To: Design. Subject: small six-axis arm for the rental fleet

A firm that rents automation to schools, fairs and short production runs wants a small six-axis industrial arm with a two-finger air gripper. Its units change hands weekly and are programmed by beginners. We would build 600 a year.

What it must do:
- Carry 5 kg, gripper included, with the load centre 80 mm out from the tool flange and 60 mm off its axis. Reach 855 mm to the wrist centre.
- Turn 170° each way at the base. Joint speeds are 250°/s for the first three, 410°/s for the next two and 660°/s for the last.
- Return to a point within ±0.05 mm.
- Grip parts 12 to 20 mm wide and up to 3.5 kg.
- Hold its pose and its part if power or air fails.
- Survive a joint running past its travel at full speed and load, with gears and castings whole. One technician should have it working again within an hour.
- Keep cables out of harm's way. Torn cables are the fleet's commonest repair.

What it must fit:
- Two people lift it on to a trolley: 35 kg at most with gripper.
- The trolley has four M10 threads on a 160 mm square and two 6 mm pins 184 mm apart, between rails 240 mm apart and 150 mm high. Cables leave at the rear.
- The tool flange follows ISO 9409-1-31.5.
- The existing cabinet has a 28-pole M40, a 12-pole M23 and a 5-pole M12 cable. Air comes at 6 bar in a 6 mm hose.
- Use is indoors and dry, IP40.

Money: factory cost of €9,000 without the cabinet, and €150,000 for all tooling. We are a precision machine shop with a small assembly hall. Two fitters build each arm, so units must be testable on the bench before they go in.

**Design reasoning**

**What the load asks of the joints**

1. The stretched arm sets the shoulder. The load centre can lie 950 mm from the shoulder axis, so 5 kg ask 5 × 9.81 × 0.95 = 47 N m. With the links I estimate 109 N m at most.
2. A part between the pads sets the wrist. The pads lie 80 + 110 + 208 = 398 mm from A5. The gripper leaves 3.9 kg for the part, which asks 3.9 × 9.81 × 0.398 = 15 N m, or about 18 with the gripper. The elbow then sees an estimated 55 N m.
3. The overrun sets the structure. It loads the base harder than any working move.

**Where the axes lie**

4. The shoulder stands 75 mm ahead of A1 and 335 mm up. The upper arm is 365 mm, and the wrist centre lies 405 mm along and 90 mm above the elbow. Reach is 75 + 365 + √(405² + 90²) = 855 mm.
5. The upper arm stands on one side of the column. A forked arm would need a cheek at each end of a 146 mm barrel, and two bearings in line across separate faces. One crossed-roller bearing carries the tilt instead, and leaves one end of the barrel free for cables.
6. A one-sided arm is loaded in twist, so a 5 mm cast roof closes it to a box. The roof opens only over the gear screws, the A3 motor and its belt jack.

**Joints without backlash**

7. All six axes use strain-wave gears. One arc minute of backlash at A1 would move the wrist 855 × 0.00029 = 0.25 mm, five times the allowance, which rules out ordinary planetary gears despite their price.
8. Motors are bought stator and rotor kits in our own turned housings. Complete motors would save work, but the cables must pass through the A1, A2 and A4 motors, whose shafts have to be hollow.
9. Motor torque times ratio, before losses, against the rating:

| Axis | Available | Rated | Brake holds |
|---|---|---|---|
| A1 | 1.8 × 101 = 182 N m | 135 | 192 |
| A2 | 1.5 × 121 = 182 | 135 | 230 |
| A3 | 0.73 × 120 = 88 | 62 | 74 |
| A4 | 0.64 × 81 = 52 | 35 | 40 |
| A5 | 0.29 × 100 = 29 | 20 | 32 |
| A6 | 0.2 × 51 = 10 | 5.5 | 7 |

A quarter to just under half is left for losses. Ratings exceed the loads of points 1 and 2, closely at A3 and A5.

10. A1, A2, A4 and A6 are coaxial. A3 and A5 have toothed belts. The A6 motor fills the swing body between the fork's cheeks, so A5's motor lies across the fork 112.5 mm behind the axis. A3's lies in the arm's waist, 150 mm from the elbow, which keeps the elbow narrow.
11. To serve the cost aim, A1 and A2 share bearings, brake and encoder, and A5 and A6 share one stator diameter and end shield.

**Crashes that cost a small part**

12. Solid stops would pass the shock to gears and castings. Each stop therefore has a piece that yields. At A1 a hardened pin bends a soft steel blade: 15 × 12²/4 = 540 mm³, at 400 MPa on a lever of 31.5 mm, gives 6.9 kN. At A2, A3 and A5 a lug or pin crushes an acetal buffer in a groove.
13. The A2 buffer crushes at an estimated 18 to 21 kN on a radius of 61 mm, up to 1.3 kN m. The column passes this to the base through the A1 bearing. Rollers on a 110 mm circle see 2 × 1.3/0.11 = 24 kN; on the 85 mm of A2's gear they would see 31 kN. So A1 gets a size 32 gear, chosen for its bearing.
14. Sixteen M5 screws on 100 mm hold that gear to a deck 10 mm thick, or 8.5 mm under their heads, at 4 × 1300/(16 × 0.1) = 3.3 kN each. Two foot bolts share the tilt at 1300/(2 × 0.16) = 4.1 kN each; with the arm over a corner, one takes 1300/0.226 = 5.8 kN. The deck's own bending, with its screw holes and the blade's slot, has to be worked out before release.

**Cables through the axes**

15. An outside cable pack is easier to change, but it is what customers tear off. The harness runs inside fixed tubes on A1 to A4, clear of the spinning shafts, and twists. At A1, 170° over 210 mm is 810° a metre; at A3, the worst, 142.5° over 145 mm is 980°. The screened pairs should bear 1180, to be confirmed.
16. The wrist has no length for twisting. Over A5 the A6 leads wind round an acetal drum like a clock spring.
17. Plugs on the arm's roof part the harness beside the A3 belt, so the belt can be changed.

**Holding on when supplies fail**

18. Every motor has a spring-closed brake. The gripper valves stay where they were last put, and a check valve keeps their air.
19. The bought gripper has a 32 mm cylinder and a wedge of 12 to 7.5. With 435 N on the piston, each jaw gets 435 × 12/7.5/2 = 348 N, and each pad about 230 N after slide friction. Two pads at a friction of 0.5 hold 230 N; the heaviest part asks an estimated 97 N at full speed.
20. The pads stand 24 mm apart open and 9 mm closed.

**How it is made**

- Six links: A356 sand castings in the T6 temper, milled at the seats. An upper arm from solid would start as 515 × 170 × 80 mm, or 19 kg, and could not be a closed box. Die-casting dies for six links would break the tooling budget. Sand casting asks for walls of about 5 to 7 mm, and openings that support the cores.
- Six covers: moulded ABS, screwed on.
- Housings, end shields: turned 6061. Shafts: turned C45 with ground bearing seats. A5 bush: turned bronze.
- Brackets, motor plates and panels: laser-cut sheet, which needs no dies at 600 a year.
- Bought: gears, motor kits, brakes, encoders, bearings, belts, valves, gripper and connectors.

**Assembly and service**

1. Build and test the six motors on the bench.
2. Fit the A1 and A2 drives to the column, lower it on to the base and screw it from below.
3. Screw on the upper arm through its shoulder hatch and fit the A2 buffers.
4. Add the forearm with its A3 gear and A4 drive, then the A3 buffers, belt and motor.
5. Screw on the fork through its throat; add valves, swing body and A5 drive.
6. Draw in and tie the harness, plug the boards, set the axes on their notches, close the covers and fit the gripper.

Wave generators, pulleys and brake hubs sit on flats with set screws and come off again. Changing the A1, A2 or A4 motor means drawing back the harness.

**Check against the brief**

- Payload and reach: 855 mm met; torque ratings cover 5 kg held still by calculation. The acceleration that the peak ratings allow has to be worked out, then tested.
- Base travel of ±170°: met, with the stop at 171.5°.
- Speeds: to be tested. A5's motor is the fastest, at 410/6 × 100 = 6833 rpm, which its gear's maker has to confirm.
- Repeatability: to be tested.
- Gripping width: met, 9 to 24 mm. Part mass: 3.9 kg is available; grip to be tested.
- Power or air loss: brakes exceed every gravity load above; how long the trapped air lasts is to be tested. Missed if a gripper hose tears: that would drop the part, so the gripper needs a spring that alone puts 150 N on each pad, half as much again as the 97 N of point 19, since the friction is a guess. Its mass comes off the 3.9 kg, and its length must not take A5 past 20 N m.
- Overrun: missed at A4 and A6, to be tested at the others. The A2 bearing has an estimated static safety of only 1.4 to 1.6, where gear makers usually ask 2 under shock. It needs a larger bearing, since a softer buffer would crush further, and its run is checked whenever a buffer is renewed. The A2 and A5 buffers use nearly all the room before the next link is touched; what casting tolerances leave of it is still to be calculated. At A5 most of an estimated 5 kN lands on the support opposite the gear, about three times the usual static rating of a 6803 ball bearing. So a bronze bush turns there on a 20 mm trunnion: 5000/(20 × 5) = 50 N/mm², which bronze bears. Its play of 0.02 mm is to be tested against the ±0.05 mm. A4 and A6 have software limits only; an overrun would twist the harness at A4 and wind up the gripper's lines at A6. Both need a yielding stop, as at A1, which cuts their travel to under ±180°; the brief sets none. The forearm has only about 6 mm of metal above and below A4's gear, so a place for that stop must still be found.
- One-hour repair: missed at A1, to be tested at the others. The A1 blade is reached from under the base, so the arm must be unbolted and lifted by two people. A blade bent far will not pass back down its pocket, and the column may have to come off to cut it. The blade has to slide out backwards, through a covered window in the base's rear wall that reaches down to the blade's foot; its seat there is to be worked out.
- Cables: the arm's harness is enclosed, but its life is to be tested, as the A6 leads bend to a radius of about 6 mm where 8.5 is usual. That bend must be widened, or thinner leads chosen. Missed at the gripper, whose sensor cable and two hoses loop outside. Taking them inside needs a hollow A6 drive and a wider way over A5, where the drum has no room for hoses: will the rental firm accept them where they are?
- Mass: met, an estimated 30.2 kg of the 35 allowed.
- Rails: met, the base is 212 mm wide in a gap of 240, and the air hose leaves between them at the rear, at most 78 mm off the middle. Bolt and pin pattern (160 mm square, 184 mm apart), tool flange (four M5 on 31.5 mm), rear cable exit, cabinet plugs (28-pole M40, 12-pole M23, 5-pole M12) and air hose (6 mm): met.
- Bench testing: met for the six motors, each complete with brake and encoder before it goes in. The harness gets its plug housings only once threaded, so it needs a test adapter.
- IP40: not shown. The 1 mm gap under the column is as wide as the test wire, and leads past the blade to the cable room. It needs a lip, and is then to be tested.
- Cost and tooling: not costed; quotes must be set against the €9,000 and €150,000 before release. Sand castings, shared motor parts and sheet brackets serve them.

**Still to do**

1. Choose the sprung gripper and a larger A2 bearing; widen the A6 leads' bend or choose thinner leads; draw the A4 and A6 stops, the blade's window and the lip under the column. The model that follows has none of them, and is not released until it does.
2. Ask the firm about the outside lines before release; a no means a hollow A6 drive and a wider way over A5.

design.py (build123d, millimetres) builds the pieces and their assembly, and ends with product, the parts list, where each made piece names the folder of its shop programs. Its other words: bodies: what moves as one, the first standing still; joins: how the copies of a body hold; joints: a tree, each at 0 in the pose drawn; loops: pins that close a linkage; couples: gears, screws, belts and cables; order: each copy with the way it comes from, and how far; show: about six seconds of the product at work; stands: false if it is held, hung or bolted down; mounted: what a wall, door or bench holds; along: threaded on before the wire is fixed; yearly: how many are made in a year; spec: the ratings, loads, sizes and flows of such a product; drives: what moves each axis; tools: tool points with their payload; unit: two parts of one bought reducer or screw; harnesses: wires and cables with their ends, holds and runs, cut to length. Part 1 of 5:

FILE: design.py
"""Small six-axis industrial arm (5 kg, 855 mm reach) with a pneumatic two-finger gripper.

Every link is drawn in a frame of its own: x ahead or along the link, y to the robot's left, z up.
Motors and gears are drawn about z, which points from the motor to the gear's output.
"""
import math
from collections import defaultdict, namedtuple
from functools import cache

from build123d import *


FRONT, BACK, LEFT, RIGHT, UP, DOWN = (1, 0, 0), (-1, 0, 0), (0, 1, 0), (0, -1, 0), (0, 0, 1), (0, 0, -1)
STANDING = (Align.CENTER, Align.CENTER, Align.MIN)


def sin(degrees):
    return math.sin(math.radians(degrees))


def cos(degrees):
    return math.cos(math.radians(degrees))


def tan(degrees):
    return math.tan(math.radians(degrees))


def facing(way, point=(0, 0, 0)):
    """The plane through a point that looks along a way."""
    way = Vector(way)
    return Plane(point, x_dir=next(x for x in (FRONT, LEFT, UP) if abs(way.dot(Vector(x))) < 0.01), z_dir=way)


def ring(plane, pcd, count, first=None):
    """Points on a bolt circle; the first stands half a step from the plane's x axis unless told."""
    first = 180 / count if first is None else first
    return [plane.from_local_coords((pcd / 2 * cos(first + 360 * k / count), pcd / 2 * sin(first + 360 * k / count))) for k in range(count)]


def grid(plane, length, width):
    """The corners of a rectangle about a plane's origin."""
    return [plane.from_local_coords((u * length / 2, v * width / 2)) for u in (-1, 1) for v in (-1, 1)]


# ---------------------------------------------------------------- axes

SHOULDER_X, SHOULDER_Z = 75, 335
UPPER_ARM, ELBOW_OFFSET, FOREARM, WRIST = 365, 90, 405, 80
POSE = {"A1": 17.5, "A2": -52, "A3": 102.5, "A4": 0, "A5": -40, "A6": 0}
RANGE = {"A1": (-170, 170), "A2": (-190, 45), "A3": (-120, 165), "A4": (-190, 190), "A5": (-120, 120), "A6": (-350, 350)}
OVERTRAVEL = 1  # from a software limit to its stop; A4 and A6 turn more than once, and have software limits only

# ---------------------------------------------------------------- fits and standard parts

DRAFT, LEAD_IN, FLAT = 1.5, 0.5, 0.5
EDGE_BREAK = 0.3  # on the castings' cut edges that a hand meets; it is milled, but not drawn
SLIP, WIDE_SLIP, HUB_SLIP, GLUE_GAP = 0.04, 0.12, 0.02, 0.05  # play of pilots, of those over 100, of hubs, and of bonded rotors
PIN_PRESS, TUBE_PRESS, SHIELD_PRESS = 0.02, 0.03, 0.02  # interference
K5, N7, RING_SLIP = 0.005, 0.01, 0.01  # a ball bearing is pressed on its shaft, K5, and its outer ring slides; the A5 bush is pressed into its seat, N7
SPRING_GAP, END_PLAY = 0.6, 0.2  # behind a floating bearing on its wave spring, and behind the A5 bush
NIP = 0.05  # under a retainer, so that its screws clamp the bearing's outer ring
PITCH = {2: 0.4, 2.5: 0.45, 3: 0.5, 4: 0.7, 5: 0.8, 6: 1, 8: 1.25, 10: 1.5}
CLEAR = {2: 2.4, 2.5: 2.9, 3: 3.4, 4: 4.5, 5: 5.5, 6: 6.6, 10: 11}
CAP_HEAD = {2: (3.8, 1.5), 2.5: (4.5, 2), 3: (5.5, 2.5), 4: (7, 3), 5: (8.5, 4), 6: (10, 5), 10: (16, 8)}  # ISO 4762: head, key
BUTTON_HEAD = {3: (5.7, 2), 4: (7.6, 2.5)}  # ISO 7380: head, key
# The M3 set screws are tightened to 0.6 N m, which the thin walls of the hollow shafts bear
SET_KEY, SET_SCREW_WAYS = {2: 0.9, 3: 1.5}, (0, 72)  # ISO 4026; a hub's first set screw bears on the shaft's flat
Bearing = namedtuple("Bearing", "name bore outside width land")
B686, B6803 = Bearing("686", 6, 13, 5, 8.2), Bearing("6803", 17, 26, 5, 19.9)
B6804, B6805 = Bearing("6804", 20, 32, 7, 23.8), Bearing("6805", 25, 37, 7, 28.8)
Bush = namedtuple("Bush", "bore outside width")
A5_BUSH = Bush(20, 26, 5)  # most of the 5 kN of A5's hard stop lands on it, too much for a ball bearing of its size
SnapRing = namedtuple("SnapRing", "groove width margin outside")  # the ring is 0.1 thinner than its groove is wide
SNAP_RINGS = {B686: SnapRing(5.7, 0.8, 0.6, 7.7), B6804: SnapRing(19.2, 1.3, 1.2, 22.7)}
Seal = namedtuple("Seal", "bore outside width")  # radial lip seals of the narrow G series
G6, G15, G17, G18, G20, G25 = Seal(6, 10, 2), Seal(15, 21, 3), Seal(17, 23, 3), Seal(18, 26, 4), Seal(20, 26, 4), Seal(25, 32, 4)

# A machined feature: its mouths lie at spots and look along way. Kinds: seat (a fit, with a lead-in), bore,
# clear (drilled through), tap (blind), tap through, ream (blind), ream through, spot (a face cut down to the spots).
Cut = namedtuple("Cut", "kind way spots d depth")

# Mastering notches: one on each side of every joint, in line at A2 -90, A3 +90 and the other axes at 0. They tell which turn
# of the motor is the zero one; the place within that turn is the encoder's, and is kept in the data board's memory
Mark = namedtuple("Mark", "way spot out depth")
MARK_WIDTH, MARK_DEPTH, MARK_RUN = 2, 5, 8

# At A1 a hardened pin bends a soft steel blade (125 J at 7 kN). At A2 and A3 a cast lug, and at A5 a pin, runs in a groove
# and crushes an acetal buffer against its end (94 J at 18 kN, 37 J at 9 kN and 20 J at 5 kN; 8 mm at most)
Pin = namedtuple("Pin", "radius d length sunk")
Lug = namedtuple("Lug", "radius width length height")
Buffer = namedtuple("Buffer", "length height ear")  # the ear's screw stands so far toward the axis
A1_STOP, A2_STOP, A3_STOP, A5_STOP = Pin(81, 12, 40, 30), Lug(61, 10, 42, 16), Lug(50.5, 9, 21, 9.5), Pin(29, 10, 18, 18)
A2_BUFFER, A3_BUFFER, A5_BUFFER = Buffer(24, 32.5, 11), Buffer(14, 13.5, 9), Buffer(14, 8, 0)
BUFFER_SLOT, BUFFER_PLAY, BUFFER_PRESS, BUFFER_HEAD, BUFFER_RIM, BUFFER_EAR = 10, 0.2, 0.1, 3, 1, 8
Groove = namedtuple("Groove", "face radius start end width depth buffer seats")


def groove_for(axis, face, radius, runner, width, depth, buffer):
    """The face's x axis points to the middle of the travel. The groove goes on beside the buffers' noses, where they swell."""
    nose = (max(RANGE[axis]) - min(RANGE[axis])) / 2 + OVERTRAVEL + math.degrees(runner / 2 / radius)
    middle, end = (nose + math.degrees(share * buffer.length / radius) for share in (0.5, 0.4))
    seats = [Plane(face.location * Rot(0, 0, s * middle) * Pos(radius, 0)) for s in (-1, 1)]
    return Groove(face, radius, -end, end, width, depth, buffer, seats)


def ear_taps(groove, below):
    """The threads under the buffers' ears, which are cut from the groove's side."""
    return Cut("tap through", groove.face.z_dir, [seat.from_local_coords((-groove.buffer.ear, 0, -below)) for seat in groove.seats], 3,
               groove.buffer.height + LEAD_IN - below)


# Fixed tubes keep the harness off the fast hollow shafts; it touches only the round-lipped plastic bush in each mouth
Tube = namedtuple("Tube", "d bore length hole seat stock")
MAIN_TUBE, A3_TUBE = Tube(18, 16, 135, 17.93, seat=10, stock=20), Tube(15, 13, 80, 14.93, seat=8, stock=16)
A4_TUBE = A3_TUBE._replace(length=103)
TUBE_RELIEF, BUSH_WALL, BUSH_LIP, BUSH_LENGTH = 0.03, 0.5, 1.5, 5

# ---------------------------------------------------------------- strain-wave gears with crossed-roller bearings

Gear = namedtuple("Gear", "size outside ring ring_pcd bolt bolts spline height spline_pcd spline_bolt spline_bolts wave wave_width bore "
                          "pilot ratio grams tube_seal", defaults=[None])
# The A1 gear is sized by its bearing, through which the column passes the torque of A2's hard stop to the base.
GEAR_32 = Gear(32, 142, 27, 132, 5, 12, spline=110, height=42, spline_pcd=100, spline_bolt=5, spline_bolts=16, wave=80, wave_width=12,
               bore=24, pilot=86, ratio=100, grams=3100, tube_seal=G18)
GEAR_25 = Gear(25, 110, 22, 102, 4, 12, spline=85, height=34, spline_pcd=77, spline_bolt=4, spline_bolts=16, wave=61, wave_width=10,
               bore=24, pilot=72, ratio=120, grams=1440, tube_seal=G18)
GEAR_20 = Gear(20, 90, 19, 84, 3, 12, spline=70, height=29, spline_pcd=62, spline_bolt=3, spline_bolts=16, wave=49, wave_width=9, bore=21.5,
               pilot=61, ratio=120, grams=890)
GEAR_17 = Gear(17, 80, 17, 74, 3, 12, spline=60, height=26, spline_pcd=54, spline_bolt=3, spline_bolts=16, wave=42, wave_width=8, bore=19,
               pilot=56, ratio=80, grams=630, tube_seal=G15)
# The two wrist gears are ordered with their own hole patterns, to clear the A6 motor and the tool's screws.
# The flat size 17 at 100:1 bears 27 N m on average and 37 at the peak
GEAR_17_FLAT = Gear("17 flat", 80, 12, 74, 3, 6, spline=60, height=18.5, spline_pcd=52, spline_bolt=3, spline_bolts=8, wave=42,
                    wave_width=5, bore=7.5, pilot=56, ratio=100, grams=420)
GEAR_11 = Gear(11, 62, 14, 54, 3, 6, spline=42, height=19, spline_pcd=33, spline_bolt=2.5, spline_bolts=8, wave=26, wave_width=6, bore=5,
               pilot=32, ratio=50, grams=250)
WAVE_SETBACK, WAVE_HUB, WAVE_SCREW, SPLINE_LIP, SPLINE_THREAD, PILOT_DEPTH = 3, 5, (3, 4), 1, 9, 3

# ---------------------------------------------------------------- servo motors

Motor = namedtuple("Motor", "stator winding stack rotor bearing seal bore case flange gear brake brake_length encoder_length screw "
                            "screw_length screw_pcd hub_screw post shrink watts torque holds grams")
MOTOR_76 = Motor(76, 40, 26, rotor=44, bearing=B6805, seal=G25, bore=20, case=84, flange=5, gear=GEAR_25, brake=63, brake_length=18,
                 encoder_length=9, screw=3, screw_length=35, screw_pcd=56, hub_screw=(3, 4), post=(5, 12), shrink=0.09,
                 watts=750, torque=1.5, holds=1.9, grams=(560, 170, 270, 12, 30, 12, 32))
# A3 gives its 0.73 N m at 16 kPa in the air gap, which a shut motor bears for long.
MOTOR_64 = Motor(64, 26, 18, rotor=40, bearing=B6803, seal=G17, bore=13, case=68, flange=4, gear=GEAR_17, brake=48, brake_length=14,
                 encoder_length=6, screw=2.5, screw_length=25, screw_pcd=42, hub_screw=(3, 4), post=(5, 12), shrink=0.08,
                 watts=380, torque=0.73, holds=0.62, grams=(270, 127, 115, 6, 16, 8, 18))
MOTOR_35 = Motor(35, 20, 14, rotor=18, bearing=B686, seal=G6, bore=0, case=39, flange=3, gear=GEAR_11, brake=32, brake_length=14,
                 encoder_length=6, screw=2, screw_length=25, screw_pcd=27, hub_screw=(2, 3), post=(3, 3), shrink=0.06,
                 watts=100, torque=0.2, holds=0.14, grams=(73, 22, 58, 3, 8, 3, 6))
# A1 has a wider, shorter stator than A2, for its slower gear; bearings, brake and encoder are the same.
MOTOR_A1 = MOTOR_76._replace(stator=90, winding=32, stack=18, rotor=58, case=96, gear=GEAR_32, shrink=0.1, torque=1.8,
                             grams=(540, 290))
# A4 has a smaller stator than A3 and a wider shaft for the harness, A5 a longer stack and a larger brake than A6.
MOTOR_A4 = MOTOR_64._replace(stator=60, winding=25, stack=13, rotor=34, bearing=B6804, seal=G20, bore=16, case=66,
                             watts=330, torque=0.64, holds=0.5, grams=(210, 52, 108, 6, 16, 8, 21))
MOTOR_A5 = MOTOR_35._replace(winding=26, stack=20, brake=39, screw_pcd=31, watts=200, torque=0.29, holds=0.32,
                             grams=(100, 31, 80, 4, 11, 3, 6))
SHIELD_PILOT, SEAL_FLOOR, CASE_PILOT, CASE_RELIEF, BEARING_LIP, BRAKE_PILOT = 1, 0.5, 3, 0.8, 1, 1
SOCKET_ANGLE, SOCKET_HEIGHT, POST_HEIGHT, LEAD_ANGLE, KEY_ANGLE, HUB_COLLAR, RING_HUB = 45, 4, 2, 20, 150, 7, 4
LEAD_TIE, TIE_POST = (12, 0, 15), (12, 3.4, 18)  # on the A6 encoder's back: out, aside, and how far behind it

# ---------------------------------------------------------------- toothed belts, 5 mm pitch

Belt = namedtuple("Belt", "length width teeth pulley screw")
A3_BELT, A5_BELT = Belt(450, 12, 30, pulley=15, screw=(3, 8)), Belt(325, 6, 20, pulley=8, screw=(3, 8))
BELT_PITCH, PITCH_LINE, BELT_BACK = 5, 0.57, 1.7
A3_CENTRES, A5_CENTRES = ((belt.length - belt.teeth * BELT_PITCH) / 2 for belt in (A3_BELT, A5_BELT))

# ---------------------------------------------------------------- sheet pieces

SHEET = 2
Slide = namedtuple("Slide", "motor thick back front width tab clamps first screws")
A3_SLIDE = Slide(MOTOR_64, 3, back=44, front=52, width=80, tab=16, clamps=[(u, v) for u in (-33, 33) for v in (-34, 34)], first=30,
                 screws=4)
A5_SLIDE = Slide(MOTOR_A5, 3, back=32, front=40, width=85, tab=14, clamps=[(0, -38), (0, 38)], first=30, screws=3)
SLIDE_TRAVEL, TAB_WIDTH = 4, 16
JACK_GAP, JACK_HEIGHT, JACK_LENGTH = 6, 8, 16
JACK_FOOT, JACK_WIDTH, JACK_UPRIGHT, JACK_HOLES = 19, 24, 12.5, [(13, -7.5), (13, 7.5)]
Bracket = namedtuple("Bracket", "name reach height")
CABLE_BRACKET, BASE_BRACKET = Bracket("Cable bracket", 13, 33), Bracket("Base bracket", 13, 72)
FOREARM_BRACKET = Bracket("Forearm bracket", 32, 24)
BRACKET_HEEL, BRACKET_WIDTH, BRACKET_WAIST, TIE_NOTCH, TIE_SLOT = 4.5, 12, 8, 6, 12  # notch and slot lie so far under the top

# ---------------------------------------------------------------- base

FOOT, FOOT_THICK, FOOT_CORNER, FOOT_BOLTS, BOLT_SEAT = 200, 18, 26, 160, 15
BASE_R, BASE_TOP_R, BASE_TOP, BASE_WALL, FLARE_Z = 97, 106, 203, 7, 155
BOX_X, BOX_WIDTH, BOX_TOP, RIM = -128, 128, 125, 8
A1_DRIVE = facing(DOWN, (0, 0, 208)).rotated((0, 0, -45))
DECK, DECK_UNDER, DECK_THICK, DECK_PAD = A1_DRIVE.origin.Z - GEAR_32.height, 156, 11, 62
PLATE_D, PLATE_SEAT, PLATE_PCD, BASE_MOUTH, MOUTH_NOTCH = 166, 5, 154, 140, 25
PANEL_FACE = facing(BACK, (BOX_X, 0, 63))
PANEL, PANEL_WINDOW = (124, 118), (100, 94)
Socket = namedtuple("Socket", "u v thread flange height")
MOTOR_SOCKET, DATA_SOCKET, IO_SOCKET = Socket(20, -21, 40, 48, 22), Socket(-28, 25, 23, 29, 18), Socket(-30, -30, 12, 17, 12)
AIR_INLET, EARTH_STUD = Socket(-32, -5, 10, 14, 12), Socket(28, 32, 4, 7, 0)
LOCK_WASHER, RING_LUG, NUT_M4 = 0.5, 0.8, 3.2
BLADE_THICK, BLADE_WIDTH, BLADE_PLAY, BLADE_FOOT, BLADE_SCREW = 12, 15, 0.4, (13.5, 6), 16
BLADE_SOCKET, BLADE_SLOT, BLADE_BOSS = 30, (23, BLADE_THICK + BLADE_PLAY, 5), (42, 32, 6)  # depth; length, width, corner
BLADE_SEAT = Plane((-A1_STOP.radius, 0, DECK_UNDER + DECK_THICK - BLADE_SOCKET))

FOOT_SEATS = Cut("spot", UP, grid(Plane.XY.offset(BOLT_SEAT), 188, 209), 80, 8)
FOOT_HOLES = Cut("clear", DOWN, grid(Plane.XY, FOOT_BOLTS, FOOT_BOLTS), CLEAR[10], FOOT_THICK + 2)
FOOT_DOWELS = Cut("ream", DOWN, [(0, -92, 0), (0, 92, 0)], 6, 10)
PLATE_RECESS = Cut("bore", DOWN, [(0, 0, 0)], PLATE_D + 2, PLATE_SEAT)
PLATE_TAPS = Cut("tap through", DOWN, ring(Plane.XY.offset(PLATE_SEAT), PLATE_PCD, 6), 4, RIM)
PANEL_TAPS = Cut("tap", BACK, grid(PANEL_FACE, 112, 100), 4, 10)
DECK_FACE = Cut("spot", UP, [(0, 0, DECK + PILOT_DEPTH)], 2 * DECK_PAD + 10, 4)
A1_PILOT = Cut("seat", UP, DECK_FACE.spots, GEAR_32.spline, PILOT_DEPTH)
A1_SCREWS = Cut("clear", UP, ring(Plane.XY.offset(DECK), GEAR_32.spline_pcd, GEAR_32.spline_bolts), CLEAR[5], DECK - DECK_UNDER)
A1_TUBE_SEAT = Cut("ream through", UP, [(0, 0, DECK)], MAIN_TUBE.hole, DECK - DECK_UNDER)
A1_SCREW_SEATS = Cut("spot", DOWN, ring(Plane.XY.offset(DECK_UNDER + 1.5), GEAR_32.spline_pcd, GEAR_32.spline_bolts), 16, 2)
BLADE_TAP = Cut("tap", DOWN, [BLADE_SEAT.from_local_coords((BLADE_SCREW, 0))], 4, 12)
BLADE_PAD = Cut("spot", DOWN, [BLADE_SEAT.from_local_coords((BLADE_SCREW - 2, 0))], 20, 2)
BASE_BRACKET_TAP = Cut("tap through", UP, [(22, 0, DECK)], 4, DECK - DECK_UNDER)
BASE_MARK = Mark(UP, (BASE_TOP_R - 1, 0, BASE_TOP), FRONT, MARK_DEPTH)

# ---------------------------------------------------------------- column

COLUMN_BOTTOM, COLUMN_WALL, SHELF_X, SHELF_Z, SHELF_CROWN, CHEEK_Y = BASE_TOP + 1, 6, 14, 237, 420, 56
NECK = [(COLUMN_BOTTOM, -106, 106, -106, 106, 2), (224, -105, 105, -105, 105, 2), (244, -102, 105, -102, 102, 2.05),
        (266, -92, 112, -90, 92, 2.3),
        (290, -74, 122, -78, 78, 2.7), (320, -48, 128, -68, 64, 3.1), (350, -18, 126, -60, 53, 3.3), (385, 34, 112, -52, 46, 3.3)]  # z, x from, to, y from, to, fullness
BARREL = facing(LEFT, (SHOULDER_X, 0, SHOULDER_Z))
BARREL_R, BARREL_FACE, BARREL_END, BARREL_CAP, BARREL_MOUTH = 69, 60, -86, -102, 96
A2_DRIVE = BARREL.offset(56)
GEAR_RECESS, BULKHEAD = 9, 10
MARK_X, MARK_TOP, A2_MARK_DIP = 112, 236, 20
EYES = [(4, 107, 224), (-46, 101, 219)]

A1_SEAT = Cut("seat", DOWN, [(0, 0, COLUMN_BOTTOM)], GEAR_32.outside, GEAR_RECESS)
A1_BORE = Cut("bore", DOWN, [(0, 0, COLUMN_BOTTOM + GEAR_RECESS)], MOTOR_A1.case + 1, BULKHEAD + 1)
A1_TAPS = Cut("tap through", DOWN, ring(A1_DRIVE.offset(-MOTOR_A1.flange), GEAR_32.ring_pcd, GEAR_32.bolts), 5, BULKHEAD)
A1_PIN = Cut("ream", DOWN, [(A1_STOP.radius, 0, COLUMN_BOTTOM)], A1_STOP.d - PIN_PRESS, A1_STOP.sunk + 1)
A2_SEAT = Cut("seat", LEFT, [BARREL.offset(BARREL_FACE).origin], GEAR_25.outside, GEAR_RECESS)
A2_BORE = Cut("bore", LEFT, [BARREL.offset(BARREL_FACE - GEAR_RECESS).origin], MOTOR_76.case + 1, BULKHEAD + 1)
A2_TAPS = Cut("tap through", LEFT, ring(A2_DRIVE.offset(-MOTOR_76.flange), GEAR_25.ring_pcd, GEAR_25.bolts), 4, BULKHEAD + 1)
A2_LUG = Plane(A2_SEAT.spots[0], x_dir=Vector(FRONT).rotate(Axis.Y, sum(RANGE["A2"]) / 2), z_dir=LEFT)
CAP_TAPS = Cut("tap through", RIGHT, ring(BARREL.offset(BARREL_END), 110, 4), 4, RIM)
COLUMN_BRACKET_TAP = Cut("tap through", RIGHT, [(SHOULDER_X - 56, BARREL_END, SHOULDER_Z)], 4, RIM)
EYE_SEATS = Cut("spot", LEFT, EYES, 24, 6)
EYE_TAPS = Cut("tap", LEFT, EYES, 8, 17)
COLUMN_EARTH_TAP = Cut("tap through", RIGHT, [(SHOULDER_X, BARREL_END, SHOULDER_Z + 55)], 4, RIM)
A2_MARK_WAY = Vector(cos(A2_MARK_DIP), 0, -sin(A2_MARK_DIP))
COLUMN_MARKS = (Mark(DOWN, (MARK_X - 2, 0, COLUMN_BOTTOM), FRONT, MARK_DEPTH),
                Mark(LEFT, BARREL.offset(BARREL_FACE).origin + A2_MARK_WAY * (BARREL_R - 2.5), A2_MARK_WAY, 3))

# ---------------------------------------------------------------- upper arm

# Sections: y, radius at the shoulder, half width at the waist, radius at the elbow, how far the elbow's end is drawn back.
ARM_INNER = [(62, 70, 34, 58, 0), (72, 78, 46, 62, 0), (86, 83, 54, 64.5, 0), (100, 85, 57, 65.5, 0)]
ARM_OUTER = [ARM_INNER[-1], (121, 83, 56, 61.5, 0), (142, 79, 54, 54, 0)]
ARM_COVER = [ARM_OUTER[-1], (151, 76, 52, 50, 1), (158, 70, 48, 44, 4), (163, 61, 40, 34, 12)]
ARM_FACE, ARM_PARTING, ARM_SEAM = ARM_INNER[0][0], ARM_INNER[-1][0], ARM_OUTER[-1][0]
ARM_ROOM = [(69, 68, 35, 54, 0), (84, 77, 48, 59, 0), (102, 80, 52, 60, 0), (118, 78.5, 51, 57, 0), (137, 75, 49.5, 51, 0)]
# Under the cover a cast roof closes the arm to a box. It is open only over the two gears' screws, the A3 motor and its jack
ROOF = ARM_SEAM - ARM_ROOM[-1][0]
SHOULDER_HATCH, ELBOW_HATCH = (-66, 46, 92, 45), (UPPER_ARM - 38, UPPER_ARM + 46, 76, 37)  # x from, to, width, corner
MOTOR_HATCH, JACK_HATCH = (167, 263, 86, 8), (250, 300, 32, 8)
WAIST_X, SHOULDER_FLANK, ELBOW_FLANK, COVER_WALL = 200, 16, 4, 2.5
EAR_X, EAR_Z, EAR_R = 196, 54, 9
COVER_SLOT = 1  # the two screws at its ears place the cover; the other holes are so much longer along the arm
SHOULDER_SEAT = A2_DRIVE.origin.Y + GEAR_25.height
SHOULDER_WALL, ELBOW_WALL, POST_TOP = SHOULDER_SEAT + 10, 74, 93
SHOULDER_FLOOR, ELBOW_FLOOR = (ARM_FACE + LEAD_IN + buffer.height for buffer in (A2_BUFFER, A3_BUFFER))
ELBOW = facing(LEFT, (UPPER_ARM, 0, 0))
A3_PLATE = facing(LEFT, (UPPER_ARM - A3_CENTRES, POST_TOP, 0))
A3_JACK = facing(LEFT, A3_PLATE.from_local_coords((A3_SLIDE.front + JACK_GAP, 0)))
A2_GROOVE = groove_for("A2", facing(RIGHT, (0, ARM_FACE, 0)), A2_STOP.radius, A2_STOP.length, A2_STOP.width + 2, 14.5, A2_BUFFER)
A3_GROOVE = groove_for("A3", Plane((UPPER_ARM, ARM_FACE, 0), x_dir=BACK, z_dir=RIGHT), A3_STOP.radius, A3_STOP.length, A3_STOP.width + 2, 8,
                       A3_BUFFER)
ARM_MARK_WAY = A2_MARK_WAY.rotate(Axis.Y, 90)
ARM_MARKS = (Mark(RIGHT, A2_GROOVE.face.origin + ARM_MARK_WAY * (ARM_INNER[0][1] - 0.5), ARM_MARK_WAY, 3),
             Mark(RIGHT, (UPPER_ARM + ARM_INNER[0][3] - 0.3, ARM_FACE, 0), FRONT, 3))
SEAL_BOSS, SEAL_BOSS_Y = 38, ARM_FACE + PILOT_DEPTH + B6804.width + SEAL_FLOOR + G20.width

SHOULDER_WELL = Cut("bore", RIGHT, [(0, ARM_FACE, 0)], GEAR_25.outside + 4, SHOULDER_SEAT - PILOT_DEPTH - ARM_FACE)
A2_PILOT = Cut("seat", RIGHT, [(0, SHOULDER_SEAT - PILOT_DEPTH, 0)], GEAR_25.spline, PILOT_DEPTH)
A2_SCREWS = Cut("clear", RIGHT, ring(facing(LEFT, (0, SHOULDER_SEAT, 0)), GEAR_25.spline_pcd, GEAR_25.spline_bolts), CLEAR[4], 12)
A2_TUBE_SEAT = Cut("ream through", RIGHT, [(0, SHOULDER_SEAT, 0)], MAIN_TUBE.hole, 12)
A3_PILOT = Cut("seat", RIGHT, [(UPPER_ARM, ARM_FACE, 0)], GEAR_20.spline, PILOT_DEPTH)
A3_SCREWS = Cut("clear", RIGHT, ring(ELBOW.offset(ARM_FACE + PILOT_DEPTH), GEAR_20.spline_pcd, GEAR_20.spline_bolts), CLEAR[3], 11)
A3_OUTER_BEARING = Cut("seat", RIGHT, [(UPPER_ARM, ARM_FACE + PILOT_DEPTH, 0)], B6804.outside + RING_SLIP, B6804.width + SPRING_GAP)
A3_OUTER_SEAL = Cut("seat", LEFT, [(UPPER_ARM, SEAL_BOSS_Y, 0)], G20.outside, G20.width + 1)
SHOULDER_PAD = Cut("spot", LEFT, [(0, SHOULDER_WALL, 0)], 90, 4)
ELBOW_PAD = Cut("spot", LEFT, [(UPPER_ARM, ELBOW_WALL, 0)], 72, 4)
COVER_TAPS = Cut("tap through", LEFT,
                 [(-68, ARM_SEAM, 0), (409, ARM_SEAM, 0),
                  *((x, ARM_SEAM, s * z) for x, z in ((52, 57), (EAR_X, 47), (318, 43)) for s in (-1, 1))], 4, RIM)
A2_EAR_TAPS, A3_EAR_TAPS = ear_taps(A2_GROOVE, SHOULDER_WELL.depth), ear_taps(A3_GROOVE, 0)
A3_CLAMP_TAPS = Cut("tap", LEFT, [A3_PLATE.from_local_coords(p) for p in A3_SLIDE.clamps], 4, 16)
A3_JACK_TAPS = Cut("tap", LEFT, [A3_JACK.from_local_coords(p) for p in JACK_HOLES], 3, 9)
ARM_CLIP_TAPS = Cut("tap through", LEFT, [(x, ARM_SEAM, 10) for x in (52, 110, 321)], 3, ROOF)
ARM_EARTH_TAP = Cut("tap through", LEFT, [(98, ARM_SEAM, -38)], 4, ROOF)
POSTS = A3_CLAMP_TAPS.spots + A3_JACK_TAPS.spots

# ---------------------------------------------------------------- forearm

FOREARM_TOP, FOREARM_UNDER, FOREARM_HALF, FOREARM_EDGE, FOREARM_NOSE, FOREARM_WALL = 137, 44, 52, 16, 208, 5
FOREARM_SIDE = [(0, 0, 59), (115, FOREARM_UNDER - 50, -50), (260, FOREARM_UNDER + 30, 30), (260, FOREARM_TOP - 30, 30),
                (55, FOREARM_TOP - 95, 95)]
HUB_R, HUB_FACE, HUB_END, HUB_WALL, HUB_DRAFT = 64, ARM_FACE - 2, -46, 26, 4
HUB_BLEND, BLEND_RUN = 7.5, [(12, 3.5), (30, 0.9), (50, 0.2), (87, 0.2), (107, 0.9), (125, 3.5)]  # degrees round the hub, how far it has sunk
A3_GEAR = facing(LEFT, (0, ARM_FACE + PILOT_DEPTH - GEAR_20.height, 0))
A4_DRIVE = facing(FRONT, (FOREARM_NOSE + 1 + PILOT_DEPTH - GEAR_17.height, 0, ELBOW_OFFSET))
CAP_SLANT, CAP_CHORD = 32, 77
ELBOW_CAP = facing((-sin(CAP_SLANT), 0, cos(CAP_SLANT)), (FOREARM_SIDE[-1][0], 0, FOREARM_SIDE[-1][1])).offset(CAP_CHORD)
ELBOW_CAP_LENGTH, ELBOW_WINDOW = 106, (56, 78)
ELBOW_CAP_CORNER = 27  # the rim ends in a land there, not in a feather edge
BUTTON_FACE, BUTTON_PLATE, BUTTON_Y = Plane((91, -2, FOREARM_TOP - 1)), (36, 52), -9

A3_SEAT = Cut("seat", LEFT, [(0, HUB_FACE, 0)], GEAR_20.outside, HUB_FACE - A3_GEAR.origin.Y)
A3_TAPS = Cut("tap through", LEFT, ring(A3_GEAR, GEAR_20.ring_pcd, GEAR_20.bolts), 3, A3_GEAR.origin.Y - HUB_WALL)
A3_BEARING_Z = -1 - B6804.width
A3_SHAFT_ROOM = Cut("bore", LEFT, [A3_GEAR.offset(A3_BEARING_Z).origin], B6804.outside - 4, 3.5)
A3_RETAINER_PCD, A5_RETAINER_PCD = 57, 24
# The retainer's flange and screws lie under the gear's diaphragm, in a ring groove round the bearing's boss
A3_BOSS, A3_BOSS_TOP, A3_RECESS, A3_RECESS_Z = 40, -1.5, 66, -4.5
A3_BOSS_FACE = Cut("bore", LEFT, [A3_GEAR.origin], A3_RECESS, -A3_BOSS_TOP)
A3_INNER_BEARING = Cut("seat", LEFT, [A3_GEAR.offset(A3_BOSS_TOP).origin], B6804.outside + RING_SLIP, A3_BOSS_TOP - A3_BEARING_Z)
A3_RETAINER_TAPS = Cut("tap through", LEFT, ring(A3_GEAR.offset(A3_RECESS_Z), A3_RETAINER_PCD, 4), 3, A3_TAPS.depth + A3_RECESS_Z)
A3_TUBE_SEAT = Cut("ream through", LEFT, [A3_GEAR.origin], A3_TUBE.hole, 21)
A3_LUG = Plane(A3_SEAT.spots[0], x_dir=Vector(BACK).rotate(Axis.Y, -sum(RANGE["A3"]) / 2), z_dir=LEFT)
A4_SEAT = Cut("seat", FRONT, [(FOREARM_NOSE, 0, ELBOW_OFFSET)], GEAR_17.outside, FOREARM_NOSE - A4_DRIVE.origin.X + MOTOR_A4.flange)
A4_BORE = Cut("bore", FRONT, [A4_DRIVE.offset(-MOTOR_A4.flange).origin], MOTOR_A4.case + 1, BULKHEAD + 1)
A4_TAPS = Cut("tap through", FRONT, ring(A4_DRIVE.offset(-MOTOR_A4.flange), GEAR_17.ring_pcd, GEAR_17.bolts), 3, BULKHEAD)
ELBOW_CAP_TAPS = Cut("tap", ELBOW_CAP.z_dir, grid(ELBOW_CAP, 74, 76), 3, 8)
FOREARM_BRACKET_TAP = Cut("tap through", ELBOW_CAP.z_dir, [ELBOW_CAP.from_local_coords((-36, 7))], 4, RIM)
A4_PLUG_TAP = FOREARM_BRACKET_TAP._replace(spots=[ELBOW_CAP.from_local_coords((36, 18))])
BUTTON_HOLE = Cut("clear", UP, [BUTTON_FACE.from_local_coords((0, BUTTON_Y))], 24, FOREARM_WALL + 1)
BUTTON_TAPS = Cut("tap through", UP, grid(BUTTON_FACE, BUTTON_PLATE[0] - 9, BUTTON_PLATE[1] - 9), 3, FOREARM_WALL + 1)
FOREARM_EARTH_TAP = Cut("tap through", ELBOW_CAP.z_dir, [ELBOW_CAP.from_local_coords((35, 0))], 4, RIM)
FOREARM_MARKS = (Mark(LEFT, (0, HUB_FACE, HUB_R - 5), UP, MARK_DEPTH), Mark(FRONT, (FOREARM_NOSE, 0, FOREARM_TOP - 0.5), UP, MARK_DEPTH))

# ---------------------------------------------------------------- wrist fork, about the wrist centre

FORK_R, FORK_BACK, FORK_SIDE, FORK_GAP, FORK_WALL = 46, FOREARM_NOSE + 1 - FOREARM, 41, 29, 5
FORK_OUTLINE = [(0, 0, FORK_R), (FORK_BACK + 9, FORK_R - 9, 9), (FORK_BACK + 9, 9 - FORK_R, 9)]
THROAT_X, THROAT_HALF, THROAT_R, THROAT_MOUTH, LINER = -71, 33.5, 15, 64, 1.5
SHUT_OFF = 3.5  # draft of the throat cover's ends, where the halves of its mould meet
FORK_ROOM, FORK_WINDOW = (FORK_BACK + 11, THROAT_X - 8, 35), (-80, 33)  # x from, to, half width; x to, half height
BELT_COVER_Y, CABLE_COVER_Y, WRIST_COVER_WALL, WRIST_COVER_EDGE = 58, -52, 2, 7
BULGE, BULGE_Y, BULGE_EDGE, BULGE_BLEND = [(-142, 22, 20), (-171, 22, 20)], 77, 4, 5
A5_GEAR = facing(LEFT, (0, FORK_SIDE - GEAR_17_FLAT.height, 0))
A5_PLATE = facing(LEFT, (-A5_CENTRES, FORK_SIDE, 0))
A5_JACK = facing(LEFT, A5_PLATE.from_local_coords((A5_SLIDE.front + JACK_GAP, 0)))
BELT_SIDE, CABLE_SIDE = facing(LEFT, (0, FORK_SIDE, 0)), facing(RIGHT, (0, -FORK_SIDE, 0))
BEARING_PLATE = [(0, 0, 43), (-38, 35, 8), (-38, -35, 8)]
BEARING_PLATE_THICK, PLATE_SPIGOT, PLATE_PILOT, PLATE_GROOVE = 5, 2.5, 1.5, GEAR_17_FLAT.spline + 3
BEARING_PLATE_SCREWS, BEARING_PLATE_PIN = [(u, s * v) for u, v in ((-40, 32), (-29, 38)) for s in (-1, 1)], (-41, 23)
SCREW_SEAT, SEAT_STOCK = (14, 59), 2  # the slot that is milled across the fork under the A4 screws: width and centres
TRUNNION_D, TRUNNION_HEAD, TRUNNION_THICK, TRUNNION_PCD, TRUNNION_BORE, TRUNNION_SUNK = 22, 38, 2.5, 30, 14, 5
IO_BOARD_X, IO_BOARD, IO_BOARD_HOLES, BOARD_THICK = -152, (46, 84), (36, 76), 1.6
DATA_BOARD, DATA_BOARD_HOLES, STANDOFF = (80, 90), (70, 80), 8
CELL_HOLDER, CELL_HOLES = (-14, 26), (10.4, 27.4)  # its plus pin on the data board, and its fixing holes from there
PORTS = [(x, y) for x in (-104, -115) for y in (-8, 3, 14)]
MANIFOLD_FACE, VALVE_INLET = FORK_R - FORK_WALL, (-112, -8, 26)
PORT_FACE, PORT_WINDOW = Plane(sum(map(Vector, PORTS), Vector()) / len(PORTS)).offset(MANIFOLD_FACE), (22, 33, 5)

A4_PILOT = Cut("seat", BACK, [(FORK_BACK, 0, 0)], GEAR_17.spline, PILOT_DEPTH)
A4_SCREWS = Cut("clear", BACK, ring(facing(FRONT, (FORK_BACK + PILOT_DEPTH, 0, 0)), GEAR_17.spline_pcd, GEAR_17.spline_bolts), CLEAR[3], 10)
A4_TUBE_SEAT = Cut("ream through", BACK, [(FORK_BACK + PILOT_DEPTH, 0, 0)], A4_TUBE.hole, 10)
A5_BORE = Cut("seat", LEFT, [BELT_SIDE.origin], GEAR_17_FLAT.outside + 1, FORK_SIDE - FORK_GAP + 1)
BEARING_PLATE_TAPS = Cut("tap through", LEFT, [BELT_SIDE.from_local_coords(p) for p in BEARING_PLATE_SCREWS], 4, FORK_SIDE - THROAT_HALF)
BEARING_PLATE_DOWEL = Cut("ream", LEFT, [BELT_SIDE.from_local_coords(BEARING_PLATE_PIN)], 4 - PIN_PRESS, 6)
A5_CLAMP_TAPS = Cut("tap", LEFT, [A5_PLATE.from_local_coords(p) for p in A5_SLIDE.clamps], 4, 11)
A5_JACK_TAPS = Cut("tap through", LEFT, [A5_JACK.from_local_coords(p) for p in JACK_HOLES], 3, 8)
WRIST_COVER_SCREWS = [(-69, 39.5), (-69, -39.5), (-189, -26)]
BELT_COVER_TAPS = Cut("tap", LEFT, [(x, FORK_SIDE, z) for x, z in WRIST_COVER_SCREWS], 3, 8)
BELT_COVER_NOSE = BELT_COVER_TAPS._replace(spots=[(36, FORK_SIDE + BEARING_PLATE_THICK, 0)])  # in the bearing plate
CABLE_COVER_TAPS = Cut("tap", RIGHT, [(x, -FORK_SIDE, z) for x, z in WRIST_COVER_SCREWS + [(-189, 26), (39.5, 0)]], 3, 8)
TRUNNION_RECESS = Cut("bore", RIGHT, [CABLE_SIDE.origin], TRUNNION_HEAD + 1, TRUNNION_SUNK)
TRUNNION_SEAT = Cut("seat", RIGHT, [CABLE_SIDE.offset(-TRUNNION_SUNK).origin], TRUNNION_D, FORK_SIDE - FORK_GAP - TRUNNION_SUNK + 1)
TRUNNION_TAPS = Cut("tap through", RIGHT, ring(CABLE_SIDE.offset(-TRUNNION_SUNK), TRUNNION_PCD, 4), 3, TRUNNION_SEAT.depth - 1)
BUFFER_HATCH = Cut("clear", RIGHT, [(-A5_STOP.radius, -FORK_SIDE, 0)], 15, FORK_SIDE - FORK_GAP)  # A5's buffers are renewed through it
A5_PIN = Cut("ream through", RIGHT, [(A5_STOP.radius, -FORK_SIDE, 0)], A5_STOP.d - PIN_PRESS, FORK_SIDE - FORK_GAP)
IO_BOARD_TAPS = Cut("tap", RIGHT, grid(facing(RIGHT, (IO_BOARD_X, -FORK_SIDE, 0)), *IO_BOARD_HOLES), 3, 8)
FORK_BRACKET_TAP = Cut("tap through", RIGHT, [(-121, -FORK_SIDE, -39)], 4, FORK_SIDE - FORK_ROOM[2])
CLIP_TAP = Cut("tap through", RIGHT, [(-54, -FORK_SIDE, -37)], 3, 8)
TOOL_SOCKET_HOLE = Cut("clear", UP, [(-114, -24, FORK_R)], 12.2, FORK_WALL)
MANIFOLD_HOLES = Cut("clear", UP, [(-128, y, FORK_R) for y in (-7, 13)], CLEAR[4], FORK_WALL)
MANIFOLD_TAPS = Cut("tap", UP, [(x, y, MANIFOLD_FACE) for x, y, _ in MANIFOLD_HOLES.spots], 4, 8)
FORK_EARTH_TAP = Cut("tap", RIGHT, [(-100, -FORK_SIDE, 38)], 4, 10)
FORK_MARKS = (Mark(BACK, (FORK_BACK, 0, FORK_R - 0.5), UP, MARK_DEPTH), Mark(UP, (0, -FORK_GAP - 8, FORK_R), LEFT, 1.5))
LINER_TAPS = Cut("tap through", FRONT, [(THROAT_X, 0, -36), (THROAT_X, 0, 36)], 3, 8)

# ---------------------------------------------------------------- swing body and tool flange

SWING_R, SWING_HALF, SWING_BACK, SWING_ROOM, SWING_BOSS = 41, FORK_GAP - 2, -32, 38, 30
FLANGE_D, FLANGE_THICK, FLANGE_BORE, FLANGE_PCD = 40, 8, 20, 31.5  # ISO 9409-1-31.5-4-M5, with three more threads between its four
A6_DRIVE = facing(FRONT, (WRIST - FLANGE_THICK - GEAR_11.height, 0, 0))

SWING_NOSE = A6_DRIVE.offset(-MOTOR_35.flange)
A5_GROOVE = groove_for("A5", facing(RIGHT, (0, -SWING_HALF, 0)), A5_STOP.radius, A5_STOP.d, A5_STOP.d + 2, 5, A5_BUFFER)
A6_BORE = Cut("seat", FRONT, [SWING_NOSE.origin], MOTOR_35.case, 36)
A6_TAPS = Cut("tap", FRONT, ring(SWING_NOSE, GEAR_11.ring_pcd, GEAR_11.bolts), 3, 9)
A5_TAPS = Cut("tap", LEFT, ring(A5_GEAR, GEAR_17_FLAT.ring_pcd, GEAR_17_FLAT.bolts), 3, 8.5)
A5_INNER_BEARING = Cut("seat", LEFT, [(0, SWING_HALF, 0)], B686.outside + RING_SLIP, B686.width - NIP)
A5_SHAFT_ROOM = Cut("bore", LEFT, [(0, SWING_HALF - A5_INNER_BEARING.depth, 0)], 11, 1.7)
A5_RETAINER_TAPS = Cut("tap", LEFT, ring(facing(LEFT, (0, SWING_HALF, 0)), A5_RETAINER_PCD, 3, 90), 2.5, 7)
SWING_MARK = Mark(RIGHT, (0, -SWING_HALF, SWING_R - 1.5), UP, MARK_DEPTH)
A6_MARK = Mark(UP, (GEAR_11.spline / 2 + 4, 0, GEAR_11.ring), FRONT, 0.5)
FLANGE_MARK = Mark(UP, (FLANGE_D / 2 + 0.4, 0, 0), FRONT, FLANGE_THICK - 1)
SUPPORT_SEAT = Cut("seat", RIGHT, [(0, -SWING_HALF, 0)], A5_BUSH.outside - N7, A5_BUSH.width + END_PLAY)
GUIDE_FLOOR, GUIDE_SLOT = facing(RIGHT, (0, SUPPORT_SEAT.depth - SWING_HALF, 0)), (12, 10, 6)  # width, centres, depth
FLANGE_RECESS = Cut("seat", UP, [(0, 0, 0)], FLANGE_BORE, 4)
FLANGE_DOWEL = Cut("ream through", UP, ring(Plane.XY, FLANGE_PCD, 8, 0)[:1], 5, FLANGE_THICK)
FLANGE_TAPS = Cut("tap through", UP, ring(Plane.XY, FLANGE_PCD, 8, 0)[1:], 5, FLANGE_THICK)
FLANGE_HOLES = Cut("clear", UP, ring(Plane.XY, GEAR_11.spline_pcd, GEAR_11.spline_bolts), CLEAR[2.5], FLANGE_THICK)
FLANGE_SINKS = Cut("bore", UP, FLANGE_HOLES.spots, 5.3, 3)

# ---------------------------------------------------------------- gripper; z runs out from the flange, the jaws move along y

HOLDER_LENGTH, HOLDER_DISC, HOLDER_STEM, HOLDER_END_D = 110, 5, 22, 40
POINTER_Z, POINTER_D, POINTER_LENGTH, POINTER_STUD, POINTER_WAY = 26, 9, 50, 10, FRONT  # midway between two flange screws
GRIPPER, GRIPPER_CAP, JAW_STROKE = (42, 70, 86), 4, 7.5  # thick, wide, long
# 435 N on the piston give 348 N on each jaw, and 230 N on its pad after the slide's friction of 0.1. Two pads at 0.5 hold
# 2.4 times the 97 N that the heaviest part asks at full reach and speed
CYLINDER, PISTON_STROKE, GUIDE, JAW_SLIDE, WEDGE = (32, 12, 41), 12, (61, 76), 57, (49, 70)  # bore, z from, to; z from, to
GRIPPER_FACE, GRIPPER_PILOT = Plane.XY.offset(HOLDER_LENGTH).rotated((0, 0, -45)), (14, 2)
JAW_FACE, JAW_WIDTH, JAW_END, FINGER_SCREWS, FINGER_WIDTH, FINGER_LIP = 32, 15.9, 128, (100, 122), 24, 3
FINGER_WAIST, PAD, PAD_Y, PAD_Z = (18, 144, 196), (22, 26, 2), 12, 208  # width, z from, to; width, length, thickness
FINGER = [(JAW_FACE - FINGER_LIP, 88), (45, 88), (45, 140, 3), (39, 143, 6), (24, 196, 6), (24, 222, 2), (PAD_Y + PAD[2], 222),
          (PAD_Y + PAD[2], 193, 3), (JAW_FACE - FINGER_LIP, 138, 6)]  # y, z
CHANNEL = JAW_WIDTH + 0.3
CHANNEL_RELIEF = 5  # in the corners at the channel's end
FINGER_SEATS = Cut("spot", LEFT, [(0, JAW_FACE + 10, z) for z in FINGER_SCREWS], 9, 3)
FINGER_HOLES = Cut("clear", LEFT, FINGER_SEATS.spots, CLEAR[4], 10)
GRIPPER_TAPS = Cut("tap", DOWN, ring(Plane.XY, FLANGE_PCD, 4), 4, 9)
GRIPPER_DOWEL = Cut("ream", DOWN, ring(Plane.XY, FLANGE_PCD, 1, 22.5), 3.02, 5)
GRIPPER_PORTS, GRIPPER_SENSOR = [(-21, 4, 14), (-21, 16, 14)], (0, -30, 0)
HOLDER_HOLES = Cut("clear", DOWN, ring(Plane.XY, FLANGE_PCD, 4), CLEAR[5], HOLDER_DISC)
HOLDER_DOWEL = Cut("ream through", DOWN, FLANGE_DOWEL.spots, 5.02, HOLDER_DISC)
HOLDER_END_HOLES = Cut("clear", UP, ring(GRIPPER_FACE, FLANGE_PCD, 4), CLEAR[4], HOLDER_DISC)
HOLDER_END_DOWEL = Cut("ream through", UP, [GRIPPER_FACE.from_local_coords(GRIPPER_DOWEL.spots[0])], 3 - PIN_PRESS, HOLDER_DISC)
HOLDER_KEY_HOLES = Cut("clear", UP, ring(Plane.XY.offset(HOLDER_LENGTH), FLANGE_PCD, 4), 6, HOLDER_DISC)
POINTER_TAP = Cut("tap", POINTER_WAY, [Vector(POINTER_WAY) * (HOLDER_STEM / 2 - 1.5) + Vector(0, 0, POINTER_Z)], 6, 14)
POINTER_SEAT = Cut("spot", POINTER_WAY, POINTER_TAP.spots, 10, 3)
POINTER_BAR_HOLE = Cut("clear", FRONT, [(POINTER_D / 2, 0, 5)], 3, POINTER_D)  # for the bar that tightens it


# ---------------------------------------------------------------- shapes that many pieces use

def side(y):
    """The plane at y, on which a sketch's axes are x and z."""
    return Plane.XZ.offset(-y)


def wrap(circles, inset=0.0):
    """The outline that runs anticlockwise round circles (u, v, r) like a belt; a negative r is a hollow."""
    circles = [(Vector(u, v), r - inset) for u, v, r in circles]
    ways = [math.atan2((b - a).Y, (b - a).X) - math.acos((r - s) / (b - a).length)
            for (a, r), (b, s) in zip(circles, circles[1:] + circles[:1])]
    edges = []
    for k, (centre, r) in enumerate(circles):
        start, end = ways[k - 1], ways[k]
        turn = (end - start) % math.tau - math.tau * (r < 0)
        spokes = [Vector(math.cos(a), math.sin(a)) for a in (start, start + turn / 2, end)]
        following, s = circles[(k + 1) % len(circles)]
        edges += [Edge.make_three_point_arc(*(centre + spoke * r for spoke in spokes)),
                  Edge.make_line(centre + spokes[2] * r, following + spokes[2] * s)]
    return Wire(edges)


def slab(circles, y0, y1, inset=0.0, draft=DRAFT, edge=0.0):
    """A wrapped outline drawn from y0 to y1 with draft, its far edge rounded."""
    near, far = side(y0) * wrap(circles, inset), side(y1) * wrap(circles, inset + abs(y1 - y0) * tan(draft))
    solid = Solid.make_loft([near, far], ruled=True) if draft else Solid.extrude(Face(near), (0, y1 - y0, 0))
    return solid.fillet(edge, solid.faces().sort_by(Axis.Y)[-(y1 > y0)].edges()) if edge else solid


def half_section(profile):
    """The face that a profile of (radius, height) encloses, to revolve about Z."""
    return Face(Wire.make_polygon([(r, 0, z) for r, z in profile]))


def rounded(points):
    """A face through corners (u, v), or (u, v, radius) where one is rounded."""
    face = Face(Wire.make_polygon([p[:2] for p in points]))
    for u, v, radius in (p for p in points if len(p) > 2):
        face = face.fillet_2d(radius, [face.vertices().sort_by_distance((u, v, 0))[0]])
    return face


def spun(points, at=Plane.XY):
    """A solid of revolution about the Z axis of a plane, from corners (radius, height[, corner radius])."""
    return at * Solid.revolve(Plane.XZ * rounded(points), 360, Axis.Z)


def oval(z, x0, x1, y0, y1, fullness):
    """A level section, longest at y = 0; a fullness of 2 is an ellipse, 6 nearly square."""
    def swell(v):
        return math.copysign(abs(round(v, 9)) ** (2 / fullness), v)
    turns = [a - (fullness - 2) * 3 * sin(4 * a) for a in range(0, 360, 15)]
    points = [((x0 + x1) / 2 + (x0 - x1) / 2 * swell(cos(a)), (y1 if sin(a) < 0 else -y0) * swell(-sin(a)), z) for a in turns]
    return Wire([Edge.make_spline(points, periodic=True, parameters=list(range(len(points) + 1)))])


def rod(d, z0, z1, at=Plane.XY):
    """A plain cylinder along the Z axis of a plane."""
    return Solid.make_cylinder(d / 2, z1 - z0, at.offset(z0))


def boss(d, height, top, draft=2):
    """A drafted boss that hangs from the plane of its top face."""
    return Solid.make_cone(d / 2 + height * tan(draft), d / 2, height, top.offset(-height))


def prism(face, at, depth):
    """A face laid on a plane and drawn out along its normal."""
    return Solid.extrude(at * face, at.z_dir * depth)


def panel(length, width, corner):
    """A rounded rectangle about the origin."""
    return rounded([(u * length / 2, v * width / 2, corner) for u, v in ((-1, -1), (1, -1), (1, 1), (-1, 1))])


def take(*solids):
    """Cuts solids out of the piece that is being built."""
    add(list(solids), mode=Mode.SUBTRACT)


def machine(*cuts):
    """Takes bores, holes and spot faces out of the piece that is being built."""
    for cut in cuts:
        r = cut.d / 2
        if cut.kind == "seat":
            tool = spun([(0, -cut.depth), (r, -cut.depth), (r, -LEAD_IN), (r + LEAD_IN, 0), (0, 0)])
        else:
            tool = rod(cut.d, 0, cut.depth) if cut.kind == "spot" else rod(cut.d, -cut.depth, 0)
        take(*(facing(cut.way, spot) * tool for spot in cut.spots))


def stop_groove(groove, seat_depth):
    """The curved groove in which a stop runs, and the seats of its two buffers."""
    with BuildSketch() as slot:
        SlotArc(Edge.make_circle(groove.radius, start_angle=groove.start, end_angle=groove.end), groove.width)
    return [prism(slot.face(), groove.face, -groove.depth), *(prism(buffer_section(groove.buffer, 0), seat, -seat_depth) for seat in groove.seats)]


def buffer_section(buffer, more):
    return oblong(BUFFER_SLOT + more, buffer.length - BUFFER_SLOT, turn=90)


def lug_outline(lug):
    """A piece of a ring, about the x axis."""
    half = math.degrees(lug.length / 2 / lug.radius)
    inner, outer = ([Vector(lug.radius + s * lug.width / 2, 0).rotate(Axis.Z, s * a) for a in (-half, 0, half)] for s in (-1, 1))
    return Wire([Edge.make_three_point_arc(*outer), Edge.make_line(outer[2], inner[0]),
                 Edge.make_three_point_arc(*inner), Edge.make_line(inner[2], outer[0])])


def notch(*marks):
    """Cuts mastering notches in the piece that is being built."""
    for mark in marks:
        at = Plane(mark.spot, x_dir=mark.out, z_dir=mark.way)
        take(prism(Pos(MARK_RUN / 2, 0) * oblong(MARK_WIDTH, MARK_RUN), at, -mark.depth))


def oblong(width, centres, turn=0):
    """A slot about the origin, or a circle if its centres coincide."""
    with BuildSketch() as slot:
        SlotCenterToCenter(centres, width, rotation=turn) if centres else Circle(width / 2)
    return slot.face()


def radial(angle, r, z):
    """The plane that looks away from the Z axis, at a radius and height."""
    return Plane((r * cos(angle), r * sin(angle), z), x_dir=UP, z_dir=(cos(angle), sin(angle), 0))


Hub = namedtuple("Hub", "shaft outside z screw ways")  # on a shaft with a flat, held by set screws (d, length) at height z


def set_screw_holes(hub):
    return [rod(hub.screw[0], 0, hub.outside / 2 + 1, radial(way, 0, hub.z)) for way in hub.ways]


def flat_on(d, z0, z1):
    """What a driving flat takes off a shaft of diameter d."""
    return Solid.make_box(2, 2 * d, z1 - z0, Plane((d / 2 - FLAT, -d, z0)))


def screw_wells(taps, wall):
    """For a moulded cover over tapped holes: the bosses inside it, and the wells that take the heads."""
    well, hole = CAP_HEAD[taps.d][0] / 2 + 0.8, CLEAR[taps.d] / 2
    planes = [facing(taps.way, spot) for spot in taps.spots]
    bosses = [spun([(0, 0), (well + 1.6, 0), (well + 2.6, 30), (0, 30)], at) for at in planes]
    wells = [spun([(0, -1), (hole, -1), (hole, wall), (well, wall), (well + 1, 30), (0, 30)], at) for at in planes]
    return bosses, wells


def angle_section(heel, reach, height, thick):
    """The section of a sheet that lies from -heel to reach and is bent up there, with a radius of one thickness."""
    return rounded([(-heel, 0), (reach, 0, 2 * thick), (reach, height), (reach - thick, height), (reach - thick, thick, thick),
                    (-heel, thick)])


# ---------------------------------------------------------------- base

@cache
def base_skin():
    half = FOOT / 2
    with BuildPart() as skin:
        extrude(rounded([(half + 1, -10), (half - 1, half, FOOT_CORNER), (1 - half, half, FOOT_CORNER), (-half - 1, -10)]), 2 * FOOT_THICK)
        split(bisect_by=facing((0, sin(1), cos(1)), (0, 0, FOOT_THICK + 1)), keep=Keep.BOTTOM)
        fillet(skin.faces().sort_by(Axis.Z)[-1].edges(), 2.5)
        split(bisect_by=facing(LEFT), keep=Keep.TOP)
        mirror(about=Plane.XZ)
        add(spun([(0, 1), (BASE_R - 0.5, 1), (BASE_R, FLARE_Z, 120), (BASE_TOP_R, BASE_TOP - 10, 30), (BASE_TOP_R, BASE_TOP),
                  (0, BASE_TOP)]))
        add(prism(box_section(0), Plane.YZ.offset(BOX_X), 80))
        fillet(skin.edges(Select.NEW).filter_by_position(Axis.Z, 2 * FOOT_THICK, BASE_TOP), 5)
    return skin.solid()


def box_section(inset):
    half, top, floor = BOX_WIDTH / 2 - inset, BOX_TOP - inset, (PLATE_SEAT + RIM) * bool(inset)
    return rounded([(-half, floor), (half, floor), (half, top - 1, 12 - inset), (0, top + 0.5), (-half, top - 1, 12 - inset)])


@cache
def base_rooms():
    """The cable room under the deck, and the well above it in which the A1 gear stands."""
    r, floor, pad = BASE_R - BASE_WALL, PLATE_SEAT + RIM, DECK + PILOT_DEPTH
    with BuildPart() as lower:
        add(spun([(0, -1), (BASE_MOUTH / 2, -1), (BASE_MOUTH / 2, floor), (r, floor, 5), (r, DECK_UNDER, 8), (0, DECK_UNDER)]))
        add(prism(box_section(BASE_WALL), Plane.YZ.offset(BOX_X + RIM + 5), 70))
        add(prism(panel(*PANEL_WINDOW, 10), PANEL_FACE.offset(1), -20))
        take(prism(panel(*BLADE_BOSS), BLADE_SEAT.offset(-1.5), BLADE_SOCKET))
        # A notch in the mouth lets tools reach the stop block's seat and screw
        add(rod(MOUTH_NOTCH, -1, floor, Plane((BLADE_PAD.spots[0].X, 0, 0))))
    with BuildPart() as well:
        top, deck = BASE_TOP_R - BASE_WALL, DECK_UNDER + DECK_THICK
        add(spun([(0, pad), (DECK_PAD, pad), (DECK_PAD + 3, deck, 3), (r + 2, deck, 4), (top, BASE_TOP - 10), (top, BASE_TOP + 1),
                  (0, BASE_TOP + 1)]))
    return lower.solid(), well.solid()


def make_base():
    with BuildPart() as base:
        add(base_skin())
        take(*base_rooms())
        machine(FOOT_SEATS, FOOT_HOLES, FOOT_DOWELS, PLATE_RECESS, PLATE_TAPS, PANEL_TAPS)
        machine(A1_PILOT, A1_SCREWS, A1_SCREW_SEATS, A1_TUBE_SEAT, BLADE_PAD, BLADE_TAP, BASE_BRACKET_TAP)
        take(prism(panel(*BLADE_SLOT), BLADE_SEAT.offset(-2), BLADE_SOCKET + 6))
        notch(BASE_MARK)
    return base.part


# ---------------------------------------------------------------- column

def barrel_radius(y):
    return BARREL_R - abs(y) * tan(DRAFT)


def barrel(y0, y1):
    return spun([(0, y0), *((barrel_radius(y), y) for y in (y0, 0, y1)), (0, y1)], BARREL.rotated((0, -90, 0)))


def neck(inset):
    lean = [1, 1, 1, 1.2, 1.3, 1.4, 1.8, 2.4]
    return Solid.make_loft([oval(z, x0 + inset * k, x1 - inset, y0 + inset, y1 - inset, n)
                            for (z, x0, x1, y0, y1, n), k in zip(NECK, lean)])


def shelf(inset):
    """What is left open for the upper arm to swing through; it falls away at both ends, where the arm overruns into its buffers."""
    y, z = CHEEK_Y - inset, SHELF_Z - inset
    section = Plane.YZ.offset(SHELF_X) * rounded([(y, z, 5 + inset), (2 * BASE_TOP_R, z - 4), (2 * BASE_TOP_R, 2 * z), (y, 2 * z)])
    crown = Axis((SHELF_X, 0, SHELF_Z - SHELF_CROWN), LEFT)
    return Solid.revolve(section.rotate(crown, -30), 60, crown)
